Integrators who equip wiring-harness shops need an enclosed automated workstation cabinet that draws wire from a reel outside, marks its insulation with a UV laser, cuts it to length and strips both ends. Today an operator carries wire between separate machines, and unmarked pieces get mixed up.

The integrator rolls the machine to its place on the customer's floor, joins it to a reel stand at its left and to the factory network, and adds ports, shelves or panels to suit that site. One person runs it standing, with screen and keyboard on the machine, and takes finished pieces without stopping it. Fitters must reach each unit without clearing out its neighbours. Copper slugs and scraps of insulation fall all day.

The maker is a small machine builder with its own sheet-metal and machining shop. Moulds do not pay at this volume, and two fitters assemble each machine.

| Item | Target or limit |
|---|---|
| Volume | 60 a year |
| Wire | copper up to 10 mm², 1 to 7 mm outside |
| Strip | up to 25 mm at both ends, on pieces from 120 mm |
| Mark | up to 80 mm long at one standstill |
| Output | 2,500 short pieces an hour |
| Collected inside | pieces up to 350 mm |
| Reel stand's outlet | 980 mm above the floor |
| Supply | 220 V, 1,500 W |
| Size with handles | 1,600 wide, 1,100 deep, 2,200 high, in mm |
| Mass | 400 kg |
| Leaning on the desk's corner | 300 N |
| Reach to driven tools | ISO 13857 |
| Laser | Class 1 to IEC 60825-1 in normal use |

---

**What the wire asks**

Copper shears at about 150 N/mm², so 10 mm² needs 1,500 N at the blades. An output of 2,500 pieces an hour leaves 1.44 s for each. The 120 mm piece fixes the spacing of the stations. To strip its rear end, the outfeed must hold the piece while 25 mm of it reaches back past the blades, and should not grip the 25 mm already bared in front. With the outfeed's nip 50 mm from the blades, the shortest piece is 25 + 50 + 25 = 100 mm.

**One straight line at 980 mm**

Everything stands along one wire axis on a deck: sensor, straightener, marking at x 340, infeed at 455, swinging guide at 490, blades at 550, outfeed at 600, then a trough. Below the deck are the chiller, PC and electrics; above it are the laser on its column and the console.

| Choice | Taken | Weighed against | Why that loses |
|---|---|---|---|
| Marking | before the cut | after the outfeed | the marking rollers span 114 + 24 = 138 mm, so a 120 mm piece would lie there out of the feed rollers' grip |
| Blade drive | servo and screw | air cylinders at 6 bar | 1,500 N needs a bore of 56 mm on each blade, and a plain cylinder cannot stop at strip depth |
| Focus | handwheel | motor | 1 to 7 mm wire in a 90° vee moves its top by 7.2 mm, under two turns, only at a wire change |
| Console | over the deck | in front of the machine | its 336 mm on top of 996 mm gives 1,332 mm, over the depth limit |
| Front by the console | open bay | switched doors | each pick-up would stop the machine |

**Closing two blades on one axis**

A left- and right-hand ball screw of 4 mm lead brings both blades in evenly. The 1.27 N m servo drives it through 20 and 30 teeth. Each blade gets 1.27 × 1.5 × 2π × 0.9 / 0.008 = 1,350 N continuously and about 4,000 N at the motor's 3.8 N m peak. The cut is short, so the peak covers 1,500 N.

The screw lies 21 mm behind the wire, which puts 1,500 × 0.021 = 32 N m on each size 15 carriage, rated at 175 N m. A dowel behind each blade takes the cut. Slotted steel links between the holders are the hard stops at both ends of travel.

Each blade moves at 3,000 / 60 / 1.5 × 4 = 133 mm/s. Three closings and openings of 9.5 mm take 0.43 s before acceleration, which leaves about 1 s for feeding, swinging and marking.

**Feeding and getting the guide out of the way**

Each feed has its own servo, giving 1.27 × 1.5 = 1.9 N m at a 42 mm roller, or 90 N of pull. At 2 m/s the rollers turn at 910 rpm, well within the motor's speed. Gears and a belt along the arm drive the upper roller at any gap from 0 to 10 mm.

The guide tube ends 7 mm from the blades, where a rear end must reach back. A stepper with a 7 mm crank swings it down 24.5°. An end 25 mm behind the blades then clears the tube by 35 × sin 24.5° − 6 − 3.5 = 5 mm. At the crank's worst angle the guide gets 0.4 / 0.007 × 0.026 = 1.5 N m; I estimate that the stiffest wire asks 0.5 N m. With the guide level the crank is at its dead point, so the wire cannot push it. Five tubes, bored 2.5 to 7.5 mm, cover the wire range.

**Holding the mark in focus and the beam inside**

Two grooved rollers press the wire into the vee of an 88 mm steel anvil. Its walls stand on both sides of the spot. A 150 × 133 mm steel plate below and the mechanism plate behind catch the beam at full mirror swing while the lift is set for the wire. With the lift at its top the beam can pass the plate's ends, which the shroud asked for below must close. The head, laser and slide weigh about 15 kg and ride on two rails in an extruded column. A self-locking Tr16 × 4 screw holds them, and travel is 20 mm down and 212 mm up.

**Keeping hands out with an open bay**

The outer guard is open at the console, so the driven rollers, guide and blades need a closed cover of their own. It has a switched window. The wire passes through 7.8 mm bores, set 1.5 mm above the blades' axis, where a 7 mm wire lies on the lower rollers. The nearer one begins 28 mm from the nip, behind a bell mouth, but the rollers' flanks come closer than the nip. With the rollers closed, a finger that fills the bore meets the upper roller 16 mm before the nip, so 28 − 16 = 12 mm is left. ISO 13857 asks 5 mm for a round hole of up to 8 mm; a 9 mm bore would need 20 mm. Slugs leave by a 10 mm slot for a 90 × 70 × 40 mm bin. Its 252 cm³ take at most 261 scraps of 25 mm from a 7 mm wire, which is 130 pieces or 3 minutes at full output. It can be drawn out past the end of the low front pane without stopping the machine. It must give way to a larger one that also empties from outside the guard.

The stop button, eight guard doors and the window act on a two-channel safety relay. It drops two contactors in series, opens the servo drives' safe torque off and the laser's interlock, and shuts the beam shutter.

**Cabinet, deck and desk**

The frame is welded from 30 mm wide tube with 2 mm walls, under 1.5 mm skins. The deck is 15 mm aluminium, 1,260 × 860 mm, and weighs 44 kg. In steel it would weigh 128 kg and use up the mass allowance. Four castors carry 400 / 4 = 100 kg each if loaded evenly, but on an uneven floor one can hang free and two diagonal ones carry nearly all, 400 / 2 = 200 kg each. They are therefore rated at 250 kg, with nylon wheels 32 mm wide, and are 100 mm high. M16 feet then take the machine and set the wire's height.

A 300 N push on the tray's corner acts 349 mm from the console's post. The 105 N m gives 10 N/mm² in its 70 × 3 mm tube, whose steel yields at 235.

**Pieces and processes for 60 a year**

| Family | Material | Process and what it asks |
|---|---|---|
| Cabinet frame | S235 tube | sawn and welded; square ends |
| Skins, doors, hood, console shell | DC01 | laser or punch, folded, powder coated; plain bends, and louvres formed in two skins |
| Roller cover | stainless 304 | laser, folded, welded; no coat for slugs to chip |
| Deck, mechanism plate, mounts | 6061-T6 | milled; plate bores in one set-up |
| Blade holders | 7075-T6 | milled |
| Shafts, rollers, gears | C45 | turned, with keyways; gears hobbed |
| Blades | tool steel O1 | laser-cut, hardened, ground |
| Column, guard frame | 6063-T6 | sawn extrusion, with tapped ends or cross holes |
| Panes | tinted acrylic | laser-cut, with large screw holes |

Motors, drives, laser, lens, mirrors, chiller, PC, rails, screws, bearings and guard fittings are bought.

**Leads, hoses, assembly and service**

Motor leads drop through one hole under the hood. Laser and scanner leads run in a 25 mm conduit. The two water hoses hang in a loop that pays out as the lift rises, and have a deck hole of their own. A sheet partition keeps the hoses' water from the electrical plate. It ends behind the PC, which still needs a screen toward the chiller.

The cabinet is welded and coated first. Chiller, PC and the bench-wired electrical plate follow, then the deck. The cut-and-strip unit, marker and console are each built on the bench and screwed down; the guard comes last. The chiller leaves by the left door, the PC by the right front one, and the electrical plate faces the rear one. The hood lifts 20 mm, moves 240 mm right and comes out at the rear, past the laser's hoses. The guard's slots take a site's own panels.

**Check against the brief**

| Target | Verdict |
|---|---|
| 10 mm² wire | to be tested; drive and carriages suffice, but nuts, screw bearings and blade edges need a trial |
| 1 to 7 mm outside | to be tested; tubes to 7.5 mm and rollers to 10 mm take it, but the fixed lower rollers hold a 1 or 7 mm wire 1.5 mm off the blades' axis |
| Strip 25 mm from 120 mm pieces | to be tested; the reach suffices from 100 mm, but the pull for 25 mm of thick insulation is unproven; shorter pieces may be only part-stripped |
| 80 mm mark | met: 88 mm anvil, 90 mm between its rollers, 110 mm lens field |
| 2,500 an hour | to be tested; marking time depends on the text |
| 350 mm pieces collected | to be tested; the 403 mm from wire exit to end wall suffice, but the last 38 mm of a piece must leave the outfeed by its own momentum |
| 980 mm wire height | met, set on the feet |
| 220 V, 1,500 W | to be tested; chiller, PC, screen and supplies are rated at 1,215 W together, leaving 285 W on average for the servos and the supplies' own losses |
| Size | met: 1,396 × 996 × 1,950 mm |
| 400 kg | met: 308 kg rated; a sum with the guard gives about 339 kg, to be weighed |
| 300 N on the desk | to be tested; the post is ample, the tray sheet and deck threads are unproven |
| Slugs and scraps all day | missed: the bin can fill in 3 minutes |
| ISO 13857 | to be tested; the wire's entry keeps 12 mm where 5 mm is asked, but the slug slot, the wire's entry and the notches for the roller arms need trying with a test finger |
| Laser Class 1 | missed: the guard has no roof, and an arm through the open bay can reach the beam between lens and anvil |

The open bay is my trade for picking up pieces without a stop. The machine itself must get an interlocked, UV-tight shroud round the beam from the lens down to the steel plate under the anvil, at every height of the lift, which will slow threading. How it follows the lift's 232 mm of travel and closes round the stand, the marking rollers and the wire has to be worked out. Until it is fitted and measured for stray light, the place must be treated as a controlled laser area. Pieces too long for the trough need its end wall unscrewed and a port in the guard's right side, which comes without one; the integrator cuts it into a pane where that site catches the pieces.

Open points, not yet in the model that follows:

- enclosing the beam: holds up release
- a larger slug bin, emptied from outside: holds up release
- a screen between chiller and PC

design.py (build123d, millimetres) builds the pieces and their assembly, and ends with product, the parts list, where each made piece names the folder of its shop programs. Its other words: bodies: what moves as one, the first standing still; joins: how the copies of a body hold; joints: a tree, each at 0 in the pose drawn; stops: copies that meet at the end of a range; loops: pins that close a linkage; couples: gears, screws, belts and cables; followers: pushed along until they touch; springs: their two ends; cables: drawn only; order: each copy with the way it comes from, and how far; show: about six seconds of the product at work; yearly: how many are made in a year; spec: the ratings, loads, sizes and flows of such a product; drives: what moves each axis; tools: tool points with their payload. Part 1 of 7:

FILE: design.py
"""Wire cutting, stripping and UV laser marking machine, with its guard.

x runs along the wire from the cabinet's left side, y from its front to the back, z up from the floor.
"""

import math
from collections import namedtuple
from functools import cache, partial

from build123d import *


UP, DOWN, LEFT, RIGHT, FRONT, BACK = (0, 0, 1), (0, 0, -1), (-1, 0, 0), (1, 0, 0), (0, -1, 0), (0, 1, 0)
SIDES = (-1, 1)

# Metric screws, by thread
PITCH = {3: 0.5, 4: 0.7, 5: 0.8, 6: 1, 8: 1.25, 16: 2}
CLEAR = {3: 3.4, 4: 4.5, 5: 5.5, 6: 6.6, 8: 9}
COUNTERBORE = {3: 6.5, 4: 8, 5: 10, 6: 11, 8: 15}
CAP_HEAD = {3: (5.5, 2.5), 4: (7, 3), 5: (8.5, 4), 6: (10, 5), 8: (13, 6)}  # ISO 4762: head, key
BUTTON_HEAD = {3: (5.7, 2), 4: (7.6, 2.5), 5: (9.5, 3), 6: (10.5, 4), 8: (14, 5)}  # ISO 7380: head, key
SUNK_HEAD = 2.24  # ISO 10642: head over thread
NUT = {4: (7, 3.2), 5: (8, 4.7), 6: (10, 5.2), 16: (24, 14.8)}  # ISO 4032: across flats, height
HEX_HEAD = {4: (7, 2.8), 5: (8, 3.5)}  # ISO 4017: across flats, height
WELD_NUT = {4: (9, 3.5), 6: (11, 5)}  # DIN 929: across flats, height
WASHER = {4: (4.3, 9, 0.8), 5: (5.3, 10, 1)}  # ISO 7089: bore, outside, thickness

EDGE_BREAK = 0.3  # of cut edges that a hand meets, taken off by the deburring brush before coating

# The wire's line and the deck, to which all stations are set
WIRE_Y, WIRE_Z, WIRE_D = 155, 980, 4
DECK_TOP, DECK_T = 793, 15
MARK_X = 340  # under the lens

STEEL, SHEET, ALUMINIUM, EXTRUSION, SHAFT_STEEL = "mild steel S235", "steel DC01", "aluminium 6061-T6", "aluminium 6063-T6", "steel C45"
WHITE, IVORY, BLACK, GREY, SILVER, TINT = "#eeeeea paint", "#dcd9c6 paint", "black paint", "#8f9398 paint", "aluminium", "#4d3747 clear"

# Cabinet: a welded frame of tube in a welded skin
CABINET_W, CABINET_D, CABINET_Z0, CABINET_Z1 = 1200, 880, 100, 770
SKIN, FLOOR_T = 1.5, 2
TUBE_W, SILL_H, HEAD_H, TUBE_WALL, TUBE_R = 30, 50, 60, 2, 3
POST_W = 50
BAY_TUBES = (440, 1070)  # x of the cross tubes that carry the electrical plate
CROSS_SILLS, CROSS_HEADS = (815, *BAY_TUBES), (200, *BAY_TUBES)  # x of the inner cross tubes
FRAME_Z0 = CABINET_Z0 + FLOOR_T
OPENING_Z0, OPENING_Z1 = FRAME_Z0 + SILL_H, CABINET_Z1 - HEAD_H
OPENING_H, OPENING_Z = OPENING_Z1 - OPENING_Z0, (OPENING_Z0 + OPENING_Z1) / 2
LONG_TUBE, CROSS_TUBE = CABINET_W - 2 * (SKIN + POST_W), CABINET_D - 2 * (SKIN + TUBE_W)
INSIDE = SKIN + TUBE_W  # from the outside to a tube's inner face
FRONT_OPENING, SIDE_OPENING = (300, 1136), (75, 822)
REAR_OPENING = (115, 800)  # to the electrical plate, seen from behind
DOOR_GAP, DOOR_DEPTH, DOOR_LIFT = 2.5, 20, 3
FRONT_DOOR_W, SIDE_DOOR_W = (FRONT_OPENING[1] - FRONT_OPENING[0] - 3 * DOOR_GAP) / 2, SIDE_OPENING[1] - SIDE_OPENING[0] - 2 * DOOR_GAP
DOOR_PLAY = 3.6  # a door stands on a washer at its lower pivot, and floats on the upper one
REAR_DOOR_W = REAR_OPENING[1] - REAR_OPENING[0] - 2 * DOOR_GAP
DOOR_LIP, LIP_ROOM = 12, 2  # the left front door reaches behind the right one, so that one key locks both
DOOR_H = OPENING_H - DOOR_LIFT - DOOR_PLAY
PIVOT_IN, PIVOT_BACK, PIVOT_D, PIVOT_L = 8, 10, 5, 6  # from the door's edge and face
WELD_BUSH = (4, 8, 8)  # carries a pivot's thread in the thin tube
FRONT_PIVOTS = (FRONT_OPENING[0] + DOOR_GAP + PIVOT_IN, FRONT_OPENING[1] - DOOR_GAP - PIVOT_IN)
SIDE_PIVOT, REAR_PIVOT = SIDE_OPENING[1] - DOOR_GAP - PIVOT_IN, REAR_OPENING[0] + DOOR_GAP + PIVOT_IN
LATCH_W, LATCH_H, LATCH_CUT, LATCH_DEPTH, LATCH_AXIS, LATCH_REACH = 28, 88, (22, 78), 20, 25, 44
FRONT_LATCH_IN, SIDE_LATCH_IN = 50, 67  # from the door's free edge
BAR_W, BAR_T, BAR_BACK, BAR_HOLES = 60, 5, 20.5, 480  # upright bars behind the doors and the electrical plate
FRONT_BAR_X, SIDE_BAR_Y, REAR_BAR_X, PANEL_BARS = 708, 88, 413, (462, 1058)
MAGNET_D, MAGNET_AT = 20, -15  # keeps the left front door shut while the right one is open
LOUVRE_L, LOUVRE_W, LOUVRE_H, LOUVRE_PITCH, LOUVRE_TOP, LOUVRES = 95, 12, 5, 37, 700, 12
FRONT_LOUVRES, REAR_LOUVRES, REAR_LOUVRE_ROWS = (122,), (200, 330), 8  # x of each column
WARNING_PLATE, WARNING_AT = (102, 48, 0.8), (1142, 744)
VENT_PLATE, VENT_AT, FAN_PITCH = (295, 100, 1.5), (598, 513), 140
FAN_S, FAN_T, FAN_HOLES, FAN_BORE, FAN_HUB = 80, 25, 71.5, 76, 34
VENT_SLOT, VENT_ROWS = (56, 4), 7
MAINS_X, MAIN_SWITCH_Z, NETWORK_Z, GLAND_Z = 1120, 600, 480, 220  # in the rear skin
MAIN_SWITCH_D, NETWORK_D, GLAND_D = 22.5, 22.5, 20.5
FOOT_IN, FOOT_D, CASTOR_IN = 47, 80, (70, 195)
FOOT_PLATE = (80, 220, 12)  # tapped for foot and castor
CASTOR_PLATE, CASTOR_HOLES, CASTOR_D, CASTOR_W, CASTOR_TRAIL = (67, 77, 2.5), (51.5, 61.5), 75, 32, 30
CASTOR_TURNS = {(-1, -1): 130, (1, -1): 320, (-1, 1): 65, (1, 1): 290}  # the way each wheel trails
PAD, PAD_YS = (26, 50, 8), (80, 440, 800)  # under the deck
CHILLER_AT, CHILLER, CHILLER_FEET = (265, 400), (280, 560, 440), (220, 480)
FIXING, FIXING_PITCH = (24, 280, 2), 240  # the angle by which chiller and PC are screwed down, on the side of their door
PARTITION, PARTITION_LAP, PARTITION_HOLE, PARTITION_HOLE_D = (500, 845, 1), 12, (805, 655), 50  # keeps the water from the electrics
GRILLE_SLOT, GRILLE_PITCH, GRILLE_ROWS = (95, 8), (105, 12), 18  # air comes in through the floor, and the chiller's goes out at the back
INTAKE_AT, EXHAUST_Z = (945, 300), 268
AIR_DUCT_W, AIR_DUCT_TOP, AIR_DUCT_T, AIR_DUCT_FLANGE, AIR_DUCT_YS = 230, 378, 1, 22, (705, 825)
EARTH_SPOT = (930, 740, 0)  # bare metal on the floor and under the deck
PC_AT, PC, PC_FEET = (625, 300), (330, 400, 176), (280, 340)

# Deck and guard
GUARD_X0, GUARD_X1, GUARD_Y0, GUARD_Y1, GUARD_Z0, GUARD_Z1 = -10, 1310, -20, 900, 770, 1950
PROFILE = 30
DECK_W, DECK_D = GUARD_X1 - GUARD_X0 - 2 * PROFILE, GUARD_Y1 - GUARD_Y0 - 2 * PROFILE
DECK_X, DECK_Y = (GUARD_X0 + GUARD_X1) / 2, (GUARD_Y0 + GUARD_Y1) / 2
RIM_SCREWS_LONG, RIM_SCREWS_SHORT = (-500, 0, 500), (-250, 250)  # from the middle of a side
DECK_SINK = 6.5
LOOP_HOLE, LOOP_HOLE_D, HOSE_HOLE, HOSE_HOLE_D = (140, 800), 50, (330, 760), 30  # for the laser's conduit, and apart from it for its hoses

CASTOR, LATCH = "swivel castor, top plate 77 x 67, 75 x 32 nylon, 100 high, 250 kg", "flush cabinet latch 88 x 28, quarter turn, with key"

PANEL_X1, PANEL_Y, PANEL_Z0, PANEL_W, PANEL_H, PANEL_T = 1070, 590, 165, 620, 532, 2
DUCT_L, DUCT_S, DUCT_VS, DUCT_PITCH = 520, 40, (270, 506), 20
UPPER_ROW, LOWER_ROW = 388, 126
SERVO_DRIVE, SERVO_DRIVE_US = (44, 156, 130), (75, 135, 195)
STEPPER_DRIVE, STEPPER_DRIVE_U, TAB = (34, 110, 75), 255, 12
DIN_RAIL, DIN_RAIL_U = (290, 35, 7.5), 445  # top-hat rail TS 35
MODULES = {"Circuit breaker": (322, 36, 84, 70), "First contactor": (365, 45, 80, 85), "Second contactor": (411, 45, 80, 85),  # u and size
           "Safety relay": (459, 45, 100, 110), "Terminal row": (536, 100, 50, 45)}
SUPPLIES = {"Laser supply": (115, 115, 215), "Control supply": (230, 97, 159), "Scanner supply": (335, 97, 129)}  # u, width and length
SUPPLY_H = 30
FILTER, FILTER_AT, EARTH_AT = (50, 80, 40), (555, 170), (555, 60)
TERMINAL_T, TERMINAL_LEAD = 0.8, (0, 18, 2.5)  # a ring terminal's tongue, and where its wire leaves
BOARD, BOARD_R, BOARD_HOLES, BOARD_T, BOARD_UP = (100, 70), 2, (90, 60), 1.6, 10
BOARD_AT, CARD_AT = (455, 190), (455, 85)
BOARD_PLUGS = ({name: (11 * k - 33, 29) for k, name in enumerate(("home", "wire", "water", "guard", "start", "reset", "halt"))}
               | {name: (x, -29) for name, x in (("supply", -30), ("bus", -2), ("shutter", 18), ("fans", 32))})
MAIN_SWITCH = (44, 44, 56)
FAN = "cabinet fan 80 x 80 x 25, 24 V 2.4 W, with M4 inserts"
CONTACTOR = "contactor 12 A, 4 poles and a mirror contact, coil 24 V, with rail clip"

HOOD_X0, HOOD_X1, HOOD_BACK, HOOD_TOP, HOOD_KNEE, HOOD_BROW = 250, 720, 630, 1140, 438, 1074
PLATE_Y, PLATE_T, PLATE_TOP, BASE_T = 215, 15, 1072, 10
UNIT_X0, UNIT_X1, BASE_TOP, BASE_BACK = HOOD_X0 + SKIN, HOOD_X1 - SKIN, DECK_TOP + BASE_T, HOOD_BACK - 2
UNIT_HOLE, UNIT_HOLE_D = (520, 560), 60
UNIT_SCREWS = [(x, y, 0) for x in (280, 690) for y in (425, 600)]
PLATE_FEET = (300, 450, 620, 690)  # x of the screws from the base into the plate
RIB_T, RIB_L, RIB_H, RIB_XS, RIB_UP, RIB_ALONG = 10, 160, 190, (259, 711), (30, 165), (30, 130)
HOOD_SCREWS = ((PLATE_Y + PLATE_T / 2, 1040), (330, DECK_TOP + BASE_T / 2), (570, DECK_TOP + BASE_T / 2))  # y and z
HOOD_FLANGE, HOOD_FLANGE_SCREWS, HOOD_PLAY = 22, (850, 1090), 0.3  # of the left side, which stays on the unit
HOOD_SHIFT = 240  # to the right, on its way off

# Feeds; z runs along a shaft, backward from the plate's front
FEEDS = {"infeed": (455, -1), "outfeed": (600, 1)}  # x of the rollers, and the side on which the arm's pivot lies
ROLLER_D, ROLLER_W, ROLLER_GAP = 42, 20, (0, 10)
LOWER_Z, UPPER_Z = WIRE_Z - (ROLLER_D + WIRE_D) / 2, WIRE_Z + (ROLLER_D + WIRE_D) / 2
MODULE, GEAR_TEETH, GEAR_BACKLASH, GEAR_FACE, GEAR_HUB = 2, 34, 0.1, 10, (22, 4)
ARM = math.sqrt((MODULE * GEAR_TEETH) ** 2 - (UPPER_Z - LOWER_Z) ** 2)  # from the pivot to the upper roller
SHAFT_D, SHAFT_SLIP, SHOULDER_D, KEY_W, KEY_SUNK, HUB_KEYWAY = 10, 9.97, 13, 3, 1.8, 1.4
B6900, B688, B7000 = (10, 22, 6), (8, 16, 5), (10, 26, 8)  # their seats, k5 and N7, are drawn at the nominal size
SHORT_SPACER, LONG_SPACER, SPACER_BORE, END_WASHER = 6, 26, 10.2, (4.3, 16, 3)
BARREL_D, FLANGE_D, FLANGE_T, FLANGE_PCD, BEARING_CLEAR = 28, 48, 5, 38, 19.5
CIRCLIP, CIRCLIP_GROOVE = (26.6, 33, 1.5), 1.6  # DIN 471 for 28: groove, outside, thickness
ROLLER_AT = WIRE_Y - PLATE_Y - ROLLER_W / 2
FRONT_SEAT, REAR_SEAT = ROLLER_AT + ROLLER_W + SHORT_SPACER, PLATE_T + FLANGE_T
BELT_PITCH, BELT_W, BELT_T, PITCH_LINE, PULLEY_W, PULLEY_FLANGE = 5, 15, 1.7, 0.57, 20, 1.5  # HTD 5M
PULLEY_AT = REAR_SEAT + SHORT_SPACER
GEAR_AT, GEAR_L = PULLEY_AT + PULLEY_W, GEAR_FACE + GEAR_HUB[1]
MOTOR_TEETH, ROLLER_TEETH, ARM_TEETH, FEED_BELT, CUTTER_BELT = 20, 30, 16, 300, 500
ARM_T, ARM_HALF, ARM_TAIL, ARM_PLAY, ARM_BUSH = 44, 20, 38, 0.2, (28.06, 32, 40)
SPRING_AT, LIFT_AT, SPRING_POCKET, ARM_POCKET = 33, 31, 20, 8  # either side of the pivot
FEED_SPRING = {"wire": 3, "outer": 18, "active_coils": 6, "free_length": 38, "fitted_length": 32}  # 210 N on the thickest wire; the gap screw spares thin ones
BRIDGE_L, BRIDGE_H, BRIDGE_UP, BRIDGE_SCREWS = 92, 16, 34, (-14, 12)
GAP_THREAD, GAP_SCREW_L, GAP_BALL = 8, 40, 5.5
STAR_KNOBS = {40: (14, 26), 25: (10, 16)}  # DIN 6336: hub and height
SERVO_S, SERVO_L, SERVO_PILOT, SERVO_PCD, SERVO_FLANGE, SERVO_SHAFT = 60, 120, 50, 70, 8, (14, 30)
SERVO_TORQUE, SERVO_PEAK, SERVO_RPM = 1.27, 3.8, 3000
MOUNT_L, MOUNT_W, MOUNT_H, MOUNT_ROOF, MOUNT_CHANNEL, MOUNT_SCREWS = 64, 88, 43, 9, 56, (32, 74)
MOTOR_HUB = (28, 7)

# Swinging guide
GUIDE_X, GUIDE_HEAD, GUIDE_NOSE, GUIDE_BUSH = 490, 25, 6, (10, 16, 16, 22, 3)
TUBE_D, TUBE_PLAY, TUBE_TAIL, TUBE_TIP, TUBE_TAPER, TUBE_COLLAR = 12, 0.05, 7, 53, 10, (15, 2)
TUBE_MOUTH, TUBE_BELL = 13, 60
TUBE_BORES, TUBE_BORE = (2.5, 3.5, 5, 6, 7.5), 5  # the set takes wires of 1 to 7; the one fitted suits the wire drawn
TUBE_RACK, TUBE_RACK_AT, TUBE_RACK_PITCH, TUBE_RACK_SCREWS = (112, 24, 30), (345, 50), 20, 96  # holds the rest of the set
LEVER_L, LEVER_HALF, LEVER_T, LEVER_PLAY = 52, 11, 12, 0.2
CRANK_D, CRANK_T, CRANK_THROW, CRANK_OUT, CRANK_GAP = 24, 10, 7, 32.2, 0.8  # the guide is level with the crank at its dead point, where the wire cannot move it
CRANK_ROLLER, SLOT_PLAY = (12, 8, 4, 8), 0.05  # diameter, width, thread and its length
GUIDE_SWING = 2 * math.degrees(math.atan2(CRANK_THROW, CRANK_OUT))
STEPPER_S, STEPPER_L, STEPPER_HOLES, STEPPER_PILOT, STEPPER_SHAFT = 42, 66, 31, 22, (5, 24)  # NEMA 17 with its encoder
STEPPER_UP, STEPPER_ROOF, STEPPER_LEG, STEPPER_SCREWS = LEVER_PLAY + LEVER_T + CRANK_GAP + STEPPER_SHAFT[1], 5, (24, 40), (-14, 14)

# Cutter
CUT_X, BLADE_OPEN, CUTTER_TRAVEL, CUTTER_LEAD = 550, 8, (-2, 9.5), 4
Guide = namedtuple("Guide", "rail_w rail_h pitch hole head sink length body width top under holes size tapped")
MINIATURE = Guide(15, 10, 40, 3.5, 6, 4.5, 58.8, 43.4, 32, 16, 4, 25, 3, 4)  # miniature rail 15, with its long carriage
HEAVY = Guide(15, 13, 60, 4.5, 7.5, 5.3, 64.4, 47, 34, 24, 3, 26, 4, 4)  # profile rail 15; a carriage bears 175 N m of pitch, and a cut puts 32 on it
CUTTER_RAIL, HOLDER, HOLDER_UP, TONGUE = 156, (46, 24, 38), 43, 7.5
HOLDER_FRONT, HOLDER_SINK = -9, 2.5  # the screw lies well forward in the holder, to keep the cut's moment off the carriage
SCREW_Y = PLATE_Y - HEAVY.top - HOLDER[1] - HOLDER_FRONT
BLADE_W, BLADE_L, BLADE_STOCK, BLADE_T, BLADE_HOLES, BLADE_BEVEL = 24, 52, 3, 2.8, (30, 45), 30
BLADE_PRONG, SHEAR_GAP, BLADE_DOWEL = 2.5, 0.04, (5, 10)  # the prongs overlap at any opening; the gap is set with a shim as the holders are tightened
BLADE_EDGE_STOCK = 0.2  # ground off each long edge, by which the holder's face centres the vee
DOWEL_PRESS = 0.02  # by which the dowels' holes are reamed under size
CUT_FORCE = 1500  # N, through 10 mm2 of copper
LINK, LINK_PIN, LINK_PIN_IN, LINK_PLAY, LINK_SCREW_AT = (14, 3), (6, 14), 10, 0.3, -8  # two slotted links between the holders are the hard stops both ways
BALL_SCREW_D, NUT_D, NUT_L, NUT_FLANGE, NUT_HOLES = 12, 22, 22, (46, 24, 5), 36
BLOCK_FROM, BLOCK_W, BLOCK_FRONT, TOP_BLOCK_H, FIXED_BLOCK_H, NUT_ROOM = 80, 46, 19, 16, 40, (24, 8)
BLOCK_SCREWS, TOP_SCREWS, FIXED_SCREWS, CAP_T, CAP_HOLES = 30, 6, (8, 32), 4, (34, 24)
CAP_NIP = 0.3  # the paired bearings stand so far out of their seat, and the cap clamps them at any width
CUTTER_PULLEY_Z = BASE_TOP + PULLEY_AT - PLATE_T
BELT_NOTCH = (56, 37)
PULLEY_GUARD, PULLEY_GUARD_H, PULLEY_GUARD_Z, PULLEY_GUARD_FLANGE = 29, 60, 828, 16  # its walls, from the screw's axis
HOME_AT, HOME_HOLES, FLAG, FLAG_FROM = (-24.5, 51), 19, (23, 16, 1), 8  # from the blades; the flag cuts the beam 2 before the stop

# Roller cover: shut all round rollers, guide and blades, with a switched window. To ISO 13857, no opening is over 10
COVER_OUT, COVER_T, COVER_BACK, COVER_TOP, COVER_FOOT = 90, 3, 2, 1080, 836  # the last two are heights
COVER_WALLS, COVER_FLOORS, HOPPER = (427, 628), (902, 927), 32  # inside, left and right; the hopper's walls stand so far from the blades
COVER_NOTCH, COVER_NOTCHES = 168, ((979, 1028), (1036, 1054))  # y and heights, for arm and bridge
COVER_POSTS = [(445, 1064, 0), (610, 1064, 0), (440, 916, 0), (503, 880, 0)]
WINDOW_OPENING, WINDOW_GAP, WINDOW_R, WINDOW_HINGES, WINDOW_CATCH = (431, 624, 934, 1042), 2, 4, (477, 577), (492, 916)
TORQUE_HINGE, TORQUE_HINGE_PIN, TORQUE_HINGE_SPLIT, TORQUE_HINGE_HOLES = (40, 5, 11), 5, 24.8, 25  # side, leaf and barrel
WIRE_BUSH, WIRE_BUSH_BELL, WIRE_BUSH_XS = (7.8, 20, 16), (17, 10), (417, 622)  # the wire's ways in and out; up to a bore of 8, a finger needs only 5 to the rollers
WIRE_BUSH_Z = WIRE_Z + (7 - WIRE_D) / 2  # where the thickest wire, of 7, lies on the lower rollers
CHUTE_TOP, SLUG_SLOT, CHUTE_NOTCH = (162, 936), 10, (541.5, 557, 914)  # the chute lies before the nut and the screw
SERVO = "AC servo motor 400 W, 60 flange, 1.27 N m, 3000 rpm, with 17-bit encoder"
STEPPER = "closed-loop stepper motor NEMA 17, 24 V, 2 A, 0.55 N m, with single-turn absolute encoder"
BALL_SCREW = "ball screw 12 x 4, left and right hand, ends machined, with two nuts timed as a pair to 0.05"
CUTTER_GUIDE = "profile rail 15 with caged balls, 156 long, with two carriages 34 x 24 of 14.2 kN"
WINDOW_HINGE = "torque hinge 40 x 40, 0.5 N m, for M4"

TURNING_STEEL, BLUE, DARK = "free-cutting steel 11SMnPb30", "#2f4a70 aluminium", "#232326 aluminium"

# Along the wire: sensor, straightener, marking guide, slug bin and trough. The stands are bent from plate
STAND_T, STAND_FOOT, STAND_HOLES = 6, 70, (38, 58)  # the holes, from the upright's back
STRAIGHT_Y, STRAIGHT_POST, STRAIGHT_ARM = 180, (135, 185), (36, 250, 945, 1000)
STRAIGHT_PLATE, STRAIGHT_XS, STRAIGHT_PITCH = (84, 50, 15), (114, 206), 30  # the level plane, then the upright one
TRACK_ROLLER, TRACK_ROOT, TRACK_UP = (24, 8), 19, 10
TRACK_SET = (-4, 3)  # two rollers of each plane are clamped in slots, for wires of 1 to 7
SENSOR_X, SENSOR_HOLES, SENSOR_HOLE, SENSOR_HOLE_D = 50, 22, (55, 235), 12
MARK_Y, MARK_POST, MARK_ARM = WIRE_Y - TRACK_UP - STAND_T, (250, 282), (250, 410, 945, 1004)  # before the wire
MARK_SPAN, MARK_SET = 114, 5  # a roller on each side, clamped in a slot, holds the wire down in the anvil's vee
ANVIL, ANVIL_SLOT, ANVIL_VEE, ANVIL_SCREWS = (88, 20, 53), 10.6, 10, 60  # the vee centres any wire; the walls keep it in when it goes slack, and hide the spot
BEAM_STOP, BEAM_STOP_ROOM = (150, 133, 3), 2  # with the mechanism plate behind, it takes the beam at the mirrors' full swing; its room to that plate and round the stand's post
BIN, BIN_Y = (90, 70, 40), 108
TROUGH_X0, TROUGH_X1, TROUGH_Z0, TROUGH_Z1, TROUGH_FLOOR, TROUGH_MOUTH = 595, 1045, 856, 925, 60, 100
TROUGH_STAND, TROUGH_STAND_T, TROUGH_WEB, TROUGH_TOE, TROUGH_SCREWS = (610, 690), 5, 130, 88, (642, 678)  # a second stands turned round at the far end
TROUGH_END, TROUGH_END_PLAY = 55, 1.5  # the foot of the end wall, which comes off for long pieces
TRACK = "grooved straightener roller 5 x 24 x 8, hardened, on ball bearings"
STAND_SCREWS = [(sum(post) / 2, y + STAND_T - v, 0) for post, y in ((STRAIGHT_POST, STRAIGHT_Y), (MARK_POST, MARK_Y)) for v in STAND_HOLES]
TROUGH_FEET = [(x, TROUGH_TOE + 12, 0) for x in TROUGH_SCREWS]

# Lifting column, about its own middle; z is the height above the floor
COLUMN_AT, COLUMN_W, COLUMN_D, COLUMN_TOP = (120, 470), 64, 110, 1420
COLUMN_BACK, COLUMN_SIDE, COLUMN_BOSS, COLUMN_GROOVES = 8, 6, 12, (-16, -6, 4)
COLUMN_FOOT, END_PLATE_T, PORT_THREAD = (110, 150), 12, 17
COLUMN_SCREWS = [(x, y, 0) for x in (-43, 43) for y in (-65, 65)]
COLUMN_Z0, COLUMN_Z1 = DECK_TOP + END_PLATE_T, COLUMN_TOP - END_PLATE_T
LIFT_TRAVEL, LIFT_LEAD, LIFT_SCREW_D, LIFT_SCREW_X = (-20, 212), 4, 16, 4
LIFT_RAIL, LIFT_RAILS, LIFT_CARRIAGES = 350, (-25, 25), (-30, 30)
SLIDE, SLIDE_SINK = (64, 84, 120), 27.5
SLIDE_Z = COLUMN_Z1 - LIFT_TRAVEL[1] - SLIDE[2] / 2
LIFT_NUT = (28, 36, (60, 28, 10), 44)  # body, length, flange, holes
LIFT_STOP = (8, 30)  # a dowel under each rail, on which the nut's flange lands at the lowest setting
THRUST, LIFT_BUSH = (10, 24, 9), (12, 18, 12, 24, 3)
LIFT_END_ROOM = 1.5  # under the bush: the load keeps the screw on its thrust bearing, and its upper end floats
THRUST_JOURNAL, THRUST_SEAT = THRUST[0] + 0.01, THRUST[1] - 0.03  # m5 and P7: each washer is pressed to its shoulder
DRAG_WASHER = (12.5, 26, 4)  # felt, squeezed to 3 under the wheel: with the thread it holds over three times the load's torque
WHEEL_D, WHEEL_Z, WHEEL_H, CRANK_R, CRANK_TOP = 90, 1440, 21, 33, 1510
SCALE, SCALE_X, SCALE_STEP = (14, 244, 1), 21, 4  # a tick for each turn of the wheel
CHEEK_T, CHEEK_REACH, CHEEK_SCREWS, SHELF_SCREWS = 10, 120, (-53, -30, 0), (68, 108)
SHELF_Z, SHELF_T, SHELF_D, SHELF_SINK = 1171, 15, 120, 6.5

# Laser and scan head, in the cabinet's coordinates
LASER_X0, LASER_X1, LASER_Y0, LASER_Y1, LASER_TOP = 275, 415, 300, 620, 1316
OPTICS_T, HEAD_PLATE_T = 12, 10
OPTICS_Z = SHELF_Z + SHELF_T + OPTICS_T
OPTICS_XS, OPTICS_YS, LASER_YS = (295, 395), (430, 510), (330, 590)
HEAD_W, HEAD_Y0, HEAD_Y1, HEAD_Z0, HEAD_Z1 = 96, 105, 215, 1204, 1300
HEAD_WALL, HEAD_R, HEAD_BASE_T, HEAD_LID_T, HEAD_PORTS = 5, 6, 8, 4, (84, 98)
HEAD_ROOM_R = 14
HEAD_PLUG, HEAD_PLUG_AT = (12, 17), (132, 1282)  # hole and cap, in the right wall
MIRROR_Z, MIRROR_SPACING, MIRROR_SWING, BEAM_D = 1236, 18, 11, 10
BEAM_HOLE = BEAM_D + 3  # room for the play of all screwed joints before it
BEAM_X = MARK_X - MIRROR_SPACING
GALVO_D, GALVO_L, GALVO_OFF, MIRRORS = 20, 39, 15, ((19, 12), (19, 24))  # each mirror across and along its axis; it shows 10.6 at full swing
GALVO_SEAT, GALVO_COLLAR = 40, (23, 2)  # from the mirror to the collar that seats on the mount
BEAM_RELIEF = (7, 12)  # deep and high, in the mount's foot, where the swung beam passes on its way to the lens
HEAD_SCREWS = [(MARK_X + x, HEAD_Y1, z) for x in (-28, 28) for z in (1220, 1288)]
HEAD_LEAD, HEAD_LEAD_D = (MARK_X + 23, 1272), 11
DRIVER, DRIVER_HOLES, DRIVER_Z = (56, 44, 13), 44, 1250
LENS_D, LENS_H, LENS_THREAD, LENS_RING_H, LENS_RING_PCD, LENS_BORE = 92, 26, (85, 1, 6), 12, 70, 56
COVER_SCREWS, COVER_LEAD = (242, 284), (385, 268)
SHUTTER, SHUTTER_Y, EXPANDER, EXPANDER_THREAD = (50, 22, 56), 240, (26, 44), (22, 0.75, 6)
LIFT_SCREW = "self-locking lead screw Tr16 x 4, ends machined, with its bronze flange nut"
LIFT_GUIDE = "profile rail, miniature 15, 350 long, with two long carriages"
GALVO = "galvanometer scanner motor, aperture 10, 355 nm mirror, 0.02 N m, with optical position encoder"
THRUST_BEARING = "thrust bearing with balls, bore 10, outside 24, 9 high"

CONSOLE_X0, CONSOLE_X1, CONSOLE_Z0, CONSOLE_BACK = 770, 1270, 1182, 601
TRAY_FRONT, TRAY_TOP, PANEL_FOOT, SCREEN_FOOT, SCREEN_TOP = 265, 1211, 445, (503, 1295), (541, 1598)
SCREEN, MONITOR, MONITOR_SCREWS = (468, 276), (292, 35), (-100, 100)
BUTTON_XS, STOP_X, BUTTON_HOLE = (894, 978, 1062), 1146, 22.5
BUTTON_BODY_D, BUTTON_BODY_L, PANEL_NUT = 19, 40, (27, 4)  # what a button has behind the panel
TRAY_LEAD, TRAY_LEAD_D, TRAY_LEAD_BORE = (1205, 425), 25, 20  # a USB-A plug, 16 x 8, passes beside the other lead
CONSOLE_VENTS, CONSOLE_VENT = (1235, 14, 12), (24, 5)  # the first's height, their pitch and number; each one's size
CONSOLE_FLOOR_T, BACK_T, BACK_FLANGE, BACK_SCREWS = 5, 2, 22, (1215, 1560)
CONSOLE_POST, CONSOLE_BORE, POST_D, POST_WALL = (1012, 520), 50, 70, 3
POST_FOOT_D, POST_FOOT_T, POST_PCD = 130, 10, 104
POST_SCREWS = [(CONSOLE_POST[0] + x * POST_PCD / 2, CONSOLE_POST[1] + y * POST_PCD / 2, 0) for x, y in ((1, 0), (0, 1), (-1, 0), (0, -1))]
COLLAR_D, COLLAR_H, COLLAR_ROOF, COLLAR_PCD, COLLAR_GRIPS = 90, 100, 18, 70, (20, 60)
COLLAR_THREAD = 14  # in its roof, for the console's screws
CONSOLE_LEAD_D, CONSOLE_EARTH = 44, (930, 520, 0)
KEYBOARD, KEYBOARD_AT, MOUSE, MOUSE_AT = (340, 125, 12), (950, 345), (62, 104, 26), (1180, 335)
TRAY_LOAD = 300  # N, of someone who leans on its corner

# Guard: aluminium profile 30 x 30 with slot 8
SLOT, LIP, SLOT_WIDE, SLOT_SHOULDER, SLOT_DEEP, CORE_D = 8.2, 2.2, 16.5, 4.7, 9, 6.8
CORNER_VOID, CORNER_VOID_AT, PROFILE_R = 3.8, 11.5, 1.5
ACCESS_D, ACCESS_DEPTH, END_THREAD = 14.5, 25, 22  # the way in for an end screw, whose head bears behind the far slot's lips
GUARD_H = GUARD_Z1 - GUARD_Z0
MIDDLE_RAIL_Z, MIDDLE_POST_X, LOW_PANE_END = 972, 747, 571
HINGE_GAP, MEETING_GAP = 2, 4
TALL_Z0, SHORT_Z0, DOORS_Z1 = GUARD_Z0 + PROFILE + HINGE_GAP, MIDDLE_RAIL_Z + PROFILE / 2 + HINGE_GAP, GUARD_Z1 - PROFILE - HINGE_GAP
TALL_H, SHORT_H = DOORS_Z1 - TALL_Z0, DOORS_Z1 - SHORT_Z0
FRONT_BAY = MIDDLE_POST_X - PROFILE / 2 - GUARD_X0 - PROFILE
FRONT_LEAF, SIDE_LEAF, REAR_LEAF = ((bay - MEETING_GAP) / 2 - HINGE_GAP for bay in (FRONT_BAY, DECK_D, DECK_W))
PANE_T, PANE_IN, PANE_GAP, PANE_HOLE = 4, 4, 1.5, 7
PANE_BLOCK, PANE_SCREW_IN, BLOCK_IN_RAIL, BLOCK_IN_STILE = (24, 20, 16), 12, 60, 92
HINGE_L, HINGE_T, HINGE_HOLES, HINGE_IN = 50, 5, 26, 100
HANDLE_HOLES, HANDLE_H, HANDLE_W, FRONT_HANDLE_Z, HANDLE_Z = 90, 38, 14, 1443, 1398
CATCH_W, CATCH_AT, CATCH_SEAT, CATCH_DEEP = 44, 62, 5, 19
WIRE_PORT, EYELET = 24, (14, 23.8, 8, 30, 3)  # in the left front pane
DOOR_HINGE = "zinc hinge for profile 30, 60 x 50, 180 degrees"

PROFILE_FINISH = "#dfe0e4 aluminium"

CORD_D, POWER_D, SIGNAL_D, PAIR_D, SENSOR_D, EARTH_D, SINGLE_CORE_D, HOSE_D = 8, 6.5, 5, 4.5, 4, 3.5, 1.1, 8
BEND = 4  # diameters
MAINS, EARTH, LOW_VOLTS, SIGNAL, MOTOR, HOSE = "black rubber", "#b7c21a rubber", "#24409a rubber", "#6e7075 rubber", "#d9701a rubber", "#cfd8dc rubber"
TRUNK_Y, TRUNK_Z = 790, 600  # where the looms cross under the deck
LOOP_Y, LOOP_Z, LOOP_SIDE = 690, 850, 140  # the hoses' slack behind the laser
CONDUIT_D, CONDUIT_R = 25, 80  # it falls to the right behind the hood
CONDUIT = [(360, 700, 1238), (320, 815, 1200), (470, 815, 1108), (470, 815, 940), (*LOOP_HOLE, 940), (*LOOP_HOLE, DECK_TOP - DECK_T - 10)]
FINISHED_WIRE = (640, 980)  # a piece that lies in the trough


# ---------------------------------------------------------------- features that many pieces share


def grid(xs, ys, z=0):
    return [(x, y, z) for x in xs for y in ys]


def square(across, along, z=0):
    """The corners of a hole pattern about the origin."""
    return grid((-across / 2, across / 2), (-along / 2, along / 2), z)


def polar(radius, angle, z=0):
    return (radius * math.cos(math.radians(angle)), radius * math.sin(math.radians(angle)), z)


def ring(d, count, z=0, start=0):
    return [polar(d / 2, start + 360 * k / count, z) for k in range(count)]


def moved(spots, by):
    return [tuple(a + b for a, b in zip(spot, by)) for spot in spots]


def against(way):
    return tuple(-v for v in way)


def block(x0, x1, y0, y1, z0, z1, mode=Mode.ADD):
    with Locations((x0, y0, z0)):
        Box(x1 - x0, y1 - y0, z1 - z0, align=Align.MIN, mode=mode)


def rods(d, spots, length, way=UP, mode=Mode.ADD):
    with Locations(*[Plane(spot, z_dir=way).location for spot in spots]):
        Cylinder(d / 2, length, align=(Align.CENTER, Align.CENTER, Align.MIN), mode=mode)


def holes(d, spots, depth, way=DOWN):
    rods(d, spots, depth, way, Mode.SUBTRACT)


def blind_threads(size, spots, depth, way=DOWN):
    """Tapped to that depth; the tap drill runs on for two pitches."""
    holes(size, spots, depth, way)
    holes(size - PITCH[size], spots, depth + 2 * PITCH[size], way)


def counterbores(size, spots, depth, sink, way=DOWN):
    holes(CLEAR[size], spots, depth, way)
    holes(COUNTERBORE[size], spots, sink, way)


def countersinks(size, spots, depth, way=DOWN):
    holes(CLEAR[size], spots, depth, way)
    mouth, bore = SUNK_HEAD * size / 2, CLEAR[size] / 2
    with Locations(*[Plane(spot, z_dir=way).location for spot in spots]):
        Cone(mouth, bore, mouth - bore, align=(Align.CENTER, Align.CENTER, Align.MIN), mode=Mode.SUBTRACT)


def seats(d, spots, depth, way=DOWN, lead=0.5):
    """Bores with a lead-in."""
    holes(d, spots, depth, way)
    with Locations(*[Plane(spot, z_dir=way).location for spot in spots]):
        Cone(d / 2 + lead, d / 2, lead, align=(Align.CENTER, Align.CENTER, Align.MIN), mode=Mode.SUBTRACT)


def through_seat(d, length, lead=0.5):
    """On the z axis from 0, with a lead-in at each end."""
    revolve(turned([(0, 0), (d + 2 * lead, 0), (d, lead), (d, length - lead), (d + 2 * lead, length), (0, length)]), mode=Mode.SUBTRACT)


def slots(length, width, spots, depth, angle=0):
    """Round-ended slots, cut down from the spots."""
    with BuildSketch(Plane.XY.offset(spots[0][2])) as sketch:
        with Locations(*[spot[:2] for spot in spots]):
            SlotOverall(length, width, rotation=angle)
    extrude(sketch.sketch, amount=-depth, mode=Mode.SUBTRACT)


def break_edges(piece):
    """All round the lowest and the highest face of a piece that is being built."""
    levels = piece.edges().group_by(Axis.Z)
    chamfer(levels[0] + levels[-1], EDGE_BREAK)


def plate(width, height, radius=0, centre=(0, 0), plane=Plane.XY):
    """The sketch of a rectangle, with round corners if it has a radius."""
    with BuildSketch(plane) as sketch:
        with Locations(centre):
            if radius:
                RectangleRounded(width, height, radius)
            else:
                Rectangle(width, height)
    return sketch.sketch


def outline(corners, plane=Plane.XY):
    """The sketch of a polygon; a third number rounds that corner."""
    if sum(a[0] * b[1] - b[0] * a[1] for a, b in zip(corners, corners[1:] + corners[:1])) < 0:
        corners = corners[::-1]
    with BuildSketch(plane) as sketch:
        Polygon(*[corner[:2] for corner in corners], align=None)
        for x, y, radius in (corner for corner in corners if len(corner) == 3):
            fillet(sketch.vertices().sort_by_distance((x, y, 0))[0], radius)
    return sketch.sketch


def turned(corners):
    """The half section of a round piece, from corners (diameter, z)."""
    return outline([(d / 2, *rest) for d, *rest in corners], Plane.XZ)


def bent(line, thickness, radius, plane=Plane.XY):
    """The section of bent sheet that lies to the left of a line of corners."""
    ways = [(Vector(b) - Vector(a)).normalized() for a, b in zip(line, line[1:])]
    near, far = [], []
    for k, corner in enumerate(line):
        before, after = ways[max(k - 1, 0)], ways[min(k, len(ways) - 1)]
        across = Vector(-(before.Y + after.Y), before.X + after.X) * (thickness / (1 + before.dot(after)))
        radii = ([radius + thickness], [radius]) if before.cross(after).Z > 0 else ([radius], [radius + thickness])
        inner = 0 < k < len(ways)
        near.append((*corner, *radii[0] * inner))
        far.append((corner[0] + across.X, corner[1] + across.Y, *radii[1] * inner))
    return outline(near + far[::-1], plane)


def pan(width, height, depth, thickness, lip=0):
    """Four flanges folded down from a face on z = 0; the one at -x may end in a lip, folded outward."""
    for plane, half, length, out in ((Plane.XZ, width / 2, height, lip), (Plane.YZ, height / 2, width, 0)):
        end = [(-half, thickness - depth), (-half - out, thickness - depth)] if out else [(-half, -depth)]
        section = bent([(half, -depth), (half, 0), (-half, 0), *end], thickness, thickness, plane)
        extrude(section, amount=length / 2 - 2 * thickness, both=True)


def hexagon(flats, z):
    with BuildSketch(Plane.XY.offset(z)) as sketch:
        RegularPolygon(flats / 2, 6, major_radius=False)
    return sketch.sketch


def threads(size, spots, depth, way=DOWN, male=False, pitch=None):
    """The threads of a bought piece, as product lists them."""
    ends = moved(spots, [depth * v for v in way])
    return [{"male": male, "d": size, "pitch": pitch or PITCH[size], "from": a, "to": b} for a, b in zip(spots, ends)]


# ---------------------------------------------------------------- standard parts


def shank(d, length):
    return [(0, -length), (0.8 * d, -length), (d, 0.1 * d - length)]


def make_cap_screw(d, length):
    head, key = CAP_HEAD[d]
    with BuildPart() as screw:
        revolve(turned([*shank(d, length), (d, 0), (head, 0), (head, d), (0, d)]))
        extrude(hexagon(key, d), amount=-0.55 * d, mode=Mode.SUBTRACT)
    return screw.part


def make_button_screw(d, length):
    head, key = BUTTON_HEAD[d]
    with BuildPart() as screw:
        revolve(turned([*shank(d, length), (d, 0), (head, 0), (head, 0.15 * d), (1.3 * key, 0.55 * d), (0, 0.55 * d)]))
        extrude(hexagon(key, 0.55 * d), amount=-0.35 * d, mode=Mode.SUBTRACT)
    return screw.part


def make_countersunk_screw(d, length):
    with BuildPart() as screw:
        revolve(turned([*shank(d, length), (d, (1 - SUNK_HEAD) * d / 2), (SUNK_HEAD * d, 0), (0, 0)]))
        extrude(hexagon(BUTTON_HEAD[d][1], 0), amount=-0.4 * d, mode=Mode.SUBTRACT)
    return screw.part


def make_hexagon_screw(d, length):
    flats, height = HEX_HEAD[d]
    with BuildPart() as screw:
        revolve(turned([*shank(d, length), (d, 0), (0, 0)]))
        extrude(hexagon(flats, 0), amount=height)
    return screw.part


def make_star_knob(d, thread=0):
    """Its hub's face is z = 0."""
    hub, height = STAR_KNOBS[d]
    with BuildPart() as knob:
        with BuildSketch(Plane.XY.offset(height / 2)) as star:
            Circle(d / 2)
            with PolarLocations(0.56 * d, 7):
                Circle(0.15 * d, mode=Mode.SUBTRACT)
            fillet(star.vertices(), 0.06 * d)
        extrude(amount=height / 2)
        rods(hub, [(0, 0, 0)], height / 2)
        if thread:
            holes(thread, [(0, 0, 0)], 2 * thread, UP)
    return knob.part


def make_set_screw(d, length):
    with BuildPart() as screw:
        revolve(turned([*shank(d, length), (d, 0), (0, 0)]))
        extrude(hexagon(d / 2, 0), amount=-0.45 * d, mode=Mode.SUBTRACT)
    return screw.part


def make_shoulder_screw(d, length, size, thread):
    """ISO 7379: the shoulder's end lies on z = 0."""
    with BuildPart() as screw:
        revolve(turned([*shank(size, thread), (size, 0), (d, 0), (d, length), (d + 4, length), (d + 4, length + 0.75 * d), (0, length + 0.75 * d)]))
        extrude(hexagon(d / 2, length + 0.75 * d), amount=-0.4 * d, mode=Mode.SUBTRACT)
    return screw.part


def make_nut(d, sizes=NUT):
    flats, height = sizes[d]
    with BuildPart() as nut:
        extrude(hexagon(flats, 0), amount=height)
        Hole(d / 2)
    return nut.part


def make_ring(bore, outside, length):
    """A washer, a plain bush, or a coil spring at its fitted length."""
    with BuildPart() as piece:
        rods(outside, [(0, 0, 0)], length)
        Hole(bore / 2)
    return piece.part


def make_flanged_bush(bore, outside, length, flange, rim):
    """The flange's underside lies on z = 0."""
    with BuildPart() as bush:
        revolve(turned([(bore, rim - length), (outside, rim - length), (outside, 0), (flange, 0), (flange, rim), (bore, rim)]))
    return bush.part


def make_grommet(hole, bore, panel):
    """The panel's underside is z = 0; the small lip is squeezed through the hole."""
    with BuildPart() as grommet:
        revolve(turned([(bore, -2), (hole - 1, -2), (hole + 2, -0.5), (hole + 2, 0), (hole, 0), (hole, panel), (hole + 4, panel), (hole + 4, panel + 2), (bore, panel + 2)]))
    return grommet.part


def inner_ring_d(bore, outside):
    return bore + 0.32 * (outside - bore)


def make_inner_ring(bore, outside, width):
    with BuildPart() as piece:
        rods(inner_ring_d(bore, outside), [(0, 0, 0)], width)
        through_seat(bore, width, 0.3)
    return piece.part


def make_outer_ring(bore, outside, width):
    """With the balls and seals, whose faces lie 0.3 in."""
    gap, lip = inner_ring_d(bore, outside) + 0.1, outside - 0.25 * (outside - bore)
    with BuildPart() as piece:
        revolve(turned([(gap, 0.3), (lip, 0.3), (lip, 0), (outside - 0.6, 0), (outside, 0.3), (outside, width - 0.3), (outside - 0.6, width), (lip, width), (lip, width - 0.3), (gap, width - 0.3)]))
    return piece.part


def make_key(width, length):
    """DIN 6885 A, lying along x on z = 0."""
    with BuildPart() as key:
        with BuildSketch():
            SlotOverall(length, width)
        extrude(amount=width)
    return key.part


def make_standoff(size, flats, length, stud):
    with BuildPart() as standoff:
        extrude(hexagon(flats, 0), amount=length)
        rods(size, [(0, 0, 0)], stud, DOWN)
        holes(size, [(0, 0, length)], 2 * size)
    return standoff.part


def standoff_threads(size, length, stud):
    return threads(size, [(0, 0, 0)], stud, male=True) + threads(size, [(0, 0, length)], 2 * size)


# ---------------------------------------------------------------- cabinet


def make_tube(height, length, pivots=(), face=1):
    """Lies along x from 0, its outer side toward -y. The bushes for the door pivots go into its upper (1) or lower (-1) face."""
    with BuildPart() as tube:
        extrude(plate(TUBE_W, height, TUBE_R, plane=Plane.YZ), amount=length)
        extrude(plate(TUBE_W - 2 * TUBE_WALL, height - 2 * TUBE_WALL, TUBE_R - TUBE_WALL, plane=Plane.YZ), amount=length, mode=Mode.SUBTRACT)
        if pivots:
            holes(WELD_BUSH[1], grid(pivots, [PIVOT_BACK - SKIN - TUBE_W / 2], face * height / 2), TUBE_WALL, (0, 0, -face))
    return tube.part


def make_cabinet_post():
    return make_tube(POST_W, CABINET_Z1 - FRAME_Z0)


def make_front_sill():
    return make_tube(SILL_H, LONG_TUBE, [x - SKIN - POST_W for x in FRONT_PIVOTS], 1)


def make_front_head():
    return make_tube(HEAD_H, LONG_TUBE, [x - SKIN - POST_W for x in FRONT_PIVOTS], -1)


def make_rear_sill():
    return make_tube(SILL_H, LONG_TUBE, [REAR_PIVOT - SKIN - POST_W], 1)


def make_rear_head():
    return make_tube(HEAD_H, LONG_TUBE, [REAR_PIVOT - SKIN - POST_W], -1)


def make_left_sill():
    return make_tube(SILL_H, CROSS_TUBE, [CABINET_D - INSIDE - SIDE_PIVOT], 1)


def make_left_head():
    return make_tube(HEAD_H, CROSS_TUBE, [CABINET_D - INSIDE - SIDE_PIVOT], -1)


def make_cross_sill():
    return make_tube(SILL_H, CROSS_TUBE)


def make_cross_head():
    return make_tube(HEAD_H, CROSS_TUBE)


def make_upright_bar():
    with BuildPart() as bar:
        extrude(plate(BAR_W, OPENING_H), amount=BAR_T)
        holes(6, grid([0], (-BAR_HOLES / 2, BAR_HOLES / 2), BAR_T), BAR_T)
        holes(CLEAR[4], [(MAGNET_AT, 0, BAR_T)], BAR_T)
    return bar.part


def make_partition():
    """x and y are the cabinet's y and z."""
    front, back, thickness = PARTITION
    with BuildPart() as sheet:
        block(front, back, OPENING_Z0 - PARTITION_LAP, OPENING_Z1 + PARTITION_LAP, -thickness, 0)
        holes(PARTITION_HOLE_D, [(*PARTITION_HOLE, 0)], thickness)
    return sheet.part


def make_deck_pad():
    with BuildPart() as pad:
        extrude(plate(*PAD[:2], 2), amount=PAD[2])
        Hole(3)
    return pad.part


def corner(side, end, x, y):
    """A place on the floor, x and y in from one of the cabinet's corners."""
    return (CABINET_W / 2 + side * (CABINET_W / 2 - x), CABINET_D / 2 + end * (CABINET_D / 2 - y))


CORNERS = [(side, end) for end in SIDES for side in SIDES]
CASTOR_SCREWS = [spot for c in CORNERS for spot in moved(square(*CASTOR_HOLES), (*corner(*c, *CASTOR_IN), 0))]
CHILLER_FIXING = grid([-(CHILLER[0] + FIXING[0]) / 2 - FIXING[2]], (-FIXING_PITCH / 2, FIXING_PITCH / 2))
PC_FIXING = grid((-FIXING_PITCH / 2, FIXING_PITCH / 2), [-(PC[1] + FIXING[0]) / 2 - FIXING[2]])
FLOOR_SCREWS = moved(CHILLER_FIXING, (*CHILLER_AT, 0)) + moved(PC_FIXING, (*PC_AT, 0))


AIR_DUCT_SCREWS = grid([CHILLER_AT[0] + side * (AIR_DUCT_W / 2 + AIR_DUCT_FLANGE - 9) for side in SIDES], AIR_DUCT_YS)


def grille_spots(x, y):
    return grid([x + side * GRILLE_PITCH[0] / 2 for side in SIDES], [y + GRILLE_PITCH[1] * (k - (GRILLE_ROWS - 1) / 2) for k in range(GRILLE_ROWS)])


def grille(x, y):
    with Locations(*grille_spots(x, y)):
        Box(*GRILLE_SLOT, 4 * FLOOR_T, mode=Mode.SUBTRACT)


def make_floor_blank():
    with BuildPart() as sheet:
        block(SKIN, CABINET_W - SKIN, SKIN, CABINET_D - SKIN, 0, FLOOR_T)
        holes(18, [(*corner(*c, FOOT_IN, FOOT_IN), 0) for c in CORNERS], FLOOR_T, UP)
        holes(10, CASTOR_SCREWS, FLOOR_T, UP)
        holes(CLEAR[6], FLOOR_SCREWS, FLOOR_T, UP)
        holes(CLEAR[4], AIR_DUCT_SCREWS + [EARTH_SPOT], FLOOR_T, UP)
        grille(*INTAKE_AT)
    return sheet.part


def make_deburred(blank):
    with BuildPart() as sheet:
        add(blank)
        break_edges(sheet)
    return sheet.part


def make_floor():
    return make_deburred(make_floor_blank())


def make_foot_plate():
    """Its corner lies in the corner between two sills."""
    width, length, thickness = FOOT_PLATE
    with BuildPart() as piece:
        block(0, width, 0, length, -thickness / 2, thickness / 2)
        holes(16, [(FOOT_IN - INSIDE, FOOT_IN - INSIDE, thickness / 2)], thickness)
        holes(8, moved(square(*CASTOR_HOLES), (CASTOR_IN[0] - INSIDE, CASTOR_IN[1] - INSIDE, thickness / 2)), thickness)
    return piece.part


@cache
def louvre_hood():
    """Open toward -y."""
    with BuildPart() as hood:
        extrude(outline([(-LOUVRE_W / 2, 0), (LOUVRE_W / 2, 0), (-LOUVRE_W / 2, LOUVRE_H)], Plane.YZ), amount=LOUVRE_L / 2, both=True)
        half = LOUVRE_L / 2
        extrude(outline([(-half, 0), (half, 0), (half - LOUVRE_H, LOUVRE_H), (LOUVRE_H - half, LOUVRE_H)], Plane.XZ), amount=LOUVRE_W, both=True, mode=Mode.INTERSECT)
    return hood.part


@cache
def louvre_outside():
    """The hood, with the edge of its mouth broken."""
    with BuildPart() as hood:
        add(louvre_hood())
        mouth = hood.faces().sort_by(Axis.Y)[0]
        chamfer(mouth.edges().sort_by(Axis.Z)[1:], EDGE_BREAK)
    return hood.part

@cache
def louvre_inside():
    """The room under the hood, and what the brush takes off the inside of its mouth and both edges of the slit."""
    slit, half = -LOUVRE_W / 2, LOUVRE_L / 2
    with BuildPart() as room:
        add(louvre_hood())
        mouths = [outline([(-foot, 0), (foot, 0), (foot - top, top), (top - foot, top)], Plane.XZ.offset(-y))
                  for y, foot, top in ((slit, half + EDGE_BREAK * math.sqrt(2), LOUVRE_H + EDGE_BREAK), (slit + EDGE_BREAK, half, LOUVRE_H * (1 - EDGE_BREAK / LOUVRE_W)))]
        loft(mouths, ruled=True)
        for z, inward in ((0, 1), (SKIN, -1)):
            extrude(outline([(slit - EDGE_BREAK, z), (slit, z), (slit, z + inward * EDGE_BREAK)], Plane.YZ), amount=half - z, both=True)
    return room.part


def louvre_spots(columns, rows=LOUVRES):
    return grid(columns, [LOUVRE_TOP - k * LOUVRE_PITCH for k in range(rows)])


def louvres(columns, rows=LOUVRES):
    with Locations(*moved(louvre_spots(columns, rows), (0, 0, SKIN))):
        add(louvre_outside())
    with Locations(*louvre_spots(columns, rows)):
        add(louvre_inside(), mode=Mode.SUBTRACT)


def make_front_skin():
    """As all skins: seen from outside, y is the height above the floor and z points out."""
    with BuildPart() as skin:
        block(0, CABINET_W, CABINET_Z0, CABINET_Z1, 0, SKIN)
        block(*FRONT_OPENING, OPENING_Z0, OPENING_Z1, 0, SKIN, Mode.SUBTRACT)
        break_edges(skin)
        louvres(FRONT_LOUVRES)
    return skin.part


REAR_COLUMNS, EXHAUST_AT = [CABINET_W - x for x in REAR_LOUVRES], (CABINET_W - CHILLER_AT[0], EXHAUST_Z)
REAR_HOLES = [(CABINET_W - MAINS_X, z, d) for z, d in ((MAIN_SWITCH_Z, MAIN_SWITCH_D), (NETWORK_Z, NETWORK_D), (GLAND_Z, GLAND_D))]


def make_rear_skin():
    with BuildPart() as skin:
        block(0, CABINET_W, CABINET_Z0, CABINET_Z1, 0, SKIN)
        block(*REAR_OPENING, OPENING_Z0, OPENING_Z1, 0, SKIN, Mode.SUBTRACT)
        for x, z, d in REAR_HOLES:
            holes(d, [(x, z, SKIN)], SKIN)
        grille(*EXHAUST_AT)
        break_edges(skin)
        louvres(REAR_COLUMNS, REAR_LOUVRE_ROWS)
    return skin.part


def make_left_skin_blank():
    with BuildPart() as skin:
        block(SKIN, CABINET_D - SKIN, CABINET_Z0, CABINET_Z1, 0, SKIN)
        block(CABINET_D - SIDE_OPENING[1], CABINET_D - SIDE_OPENING[0], OPENING_Z0, OPENING_Z1, 0, SKIN, Mode.SUBTRACT)
    return skin.part


def make_left_skin():
    return make_deburred(make_left_skin_blank())


FANS = grid((-FAN_PITCH / 2, FAN_PITCH / 2), [0])
FAN_SCREWS = [spot for fan in FANS for spot in moved(square(FAN_HOLES, FAN_HOLES), fan)]


def make_right_skin_blank():
    with BuildPart() as skin:
        block(SKIN, CABINET_D - SKIN, CABINET_Z0, CABINET_Z1, 0, SKIN)
        holes(FAN_BORE, moved(FANS, (*VENT_AT, SKIN)), SKIN)
        holes(5, moved(FAN_SCREWS, (*VENT_AT, SKIN)), SKIN)
    return skin.part


def make_right_skin():
    return make_deburred(make_right_skin_blank())


def make_vent_plate_blank():
    width, height, thickness = VENT_PLATE
    rows = [2 * VENT_SLOT[1] * (k - (VENT_ROWS - 1) / 2) for k in range(VENT_ROWS)]
    with BuildPart() as vent:
        extrude(plate(width, height, 3), amount=thickness)
        slots(*VENT_SLOT, grid([fan[0] for fan in FANS], rows, thickness), thickness)
        holes(5, FAN_SCREWS, thickness, UP)
    return vent.part


def make_vent_plate():
    return make_deburred(make_vent_plate_blank())


def make_warning_plate():
    with BuildPart() as label:
        extrude(plate(*WARNING_PLATE[:2], 3), amount=WARNING_PLATE[2])
    return label.part


def make_cabinet_door(width, latch_in=None, depth=DOOR_DEPTH, lip=0):
    """A pan whose face lies on z = 0; it is hung at its +x edge, and a lip stands out from the other."""
    with BuildPart() as door:
        pan(width, DOOR_H, depth, SKIN, lip)
        holes(PIVOT_D + 0.4, [(width / 2 - PIVOT_IN, DOOR_H / 2, -PIVOT_BACK)], DOOR_H, FRONT)
        if latch_in:
            extrude(plate(LATCH_CUT[0] + 0.5, LATCH_CUT[1] + 0.5, 1, (latch_in - width / 2, 0)), amount=-SKIN, mode=Mode.SUBTRACT)
    return door.part


def make_left_front_door():
    return make_cabinet_door(FRONT_DOOR_W, lip=DOOR_LIP)


def make_right_front_door():
    return make_cabinet_door(FRONT_DOOR_W, FRONT_LATCH_IN, DOOR_DEPTH - LIP_ROOM)


def make_side_door():
    return make_cabinet_door(SIDE_DOOR_W, SIDE_LATCH_IN)


def make_rear_door():
    return make_cabinet_door(REAR_DOOR_W, SIDE_LATCH_IN)


LATCH_SCREW = [(0, -LATCH_AXIS / 2, -LATCH_DEPTH)]
CAM_SEAT = BAR_BACK + BAR_T + 0.2


def make_latch_housing():
    with BuildPart() as housing:
        extrude(plate(LATCH_W, LATCH_H, 5), amount=3)
        extrude(plate(*LATCH_CUT, 3), amount=-LATCH_DEPTH)
        rods(18, [(0, LATCH_AXIS, -LATCH_DEPTH)], CAM_SEAT - LATCH_DEPTH - 0.2, DOWN)
        rods(15, [(0, -30, 3)], 3)  # the key's barrel
        block(-0.8, 0.8, -34, -26, 4, 6, Mode.SUBTRACT)
        holes(10.1, [(0, LATCH_AXIS, 3)], 40)
        holes(4, LATCH_SCREW, 10, UP)
    return housing.part


def make_latch_handle():
    with BuildPart() as handle:
        extrude(plate(17, 56, 5, (0, LATCH_AXIS - 17), Plane.XY.offset(3.1)), amount=3)
        rods(10, [(0, LATCH_AXIS, 3.1)], 3.1 + CAM_SEAT, DOWN)
        holes(4, [(0, LATCH_AXIS, -CAM_SEAT)], 10, UP)
    return handle.part


def make_latch_cam():
    """Points to -x."""
    with BuildPart() as cam:
        extrude(plate(LATCH_REACH + 9, 18, 4, ((9 - LATCH_REACH) / 2, 0)), amount=2)
        Hole(CLEAR[4] / 2)
    return cam.part


def make_latch_stirrup():
    """Its legs bear on the door's back."""
    half, back = LATCH_CUT[0] / 2 + 3, -LATCH_DEPTH - 2
    with BuildPart() as stirrup:
        extrude(bent([(-half, -SKIN), (-half, back), (half, back), (half, -SKIN)], 2, 0.5, Plane.XZ), amount=15, both=True)
        Hole(CLEAR[4] / 2)
    return stirrup.part


def make_door_magnet():
    with BuildPart() as magnet:
        rods(MAGNET_D, [(0, 0, 0)], BAR_BACK - SKIN)
        holes(4, [(0, 0, 0)], 9, UP)
    return magnet.part


FOOT_STEM = (32, 100)  # the thread's start and length


def make_levelling_foot():
    with BuildPart() as foot:
        revolve(turned([(0, 0), (FOOT_D, 0), (FOOT_D, 8, 3), (34, 20), (24, 24), (0, 24)]))
        extrude(hexagon(22, 24), amount=FOOT_STEM[0] - 24)
        rods(16, [(0, 0, FOOT_STEM[0])], FOOT_STEM[1])
    return foot.part


CASTOR_AXLE = (CASTOR_TRAIL, 0, CASTOR_D / 2)
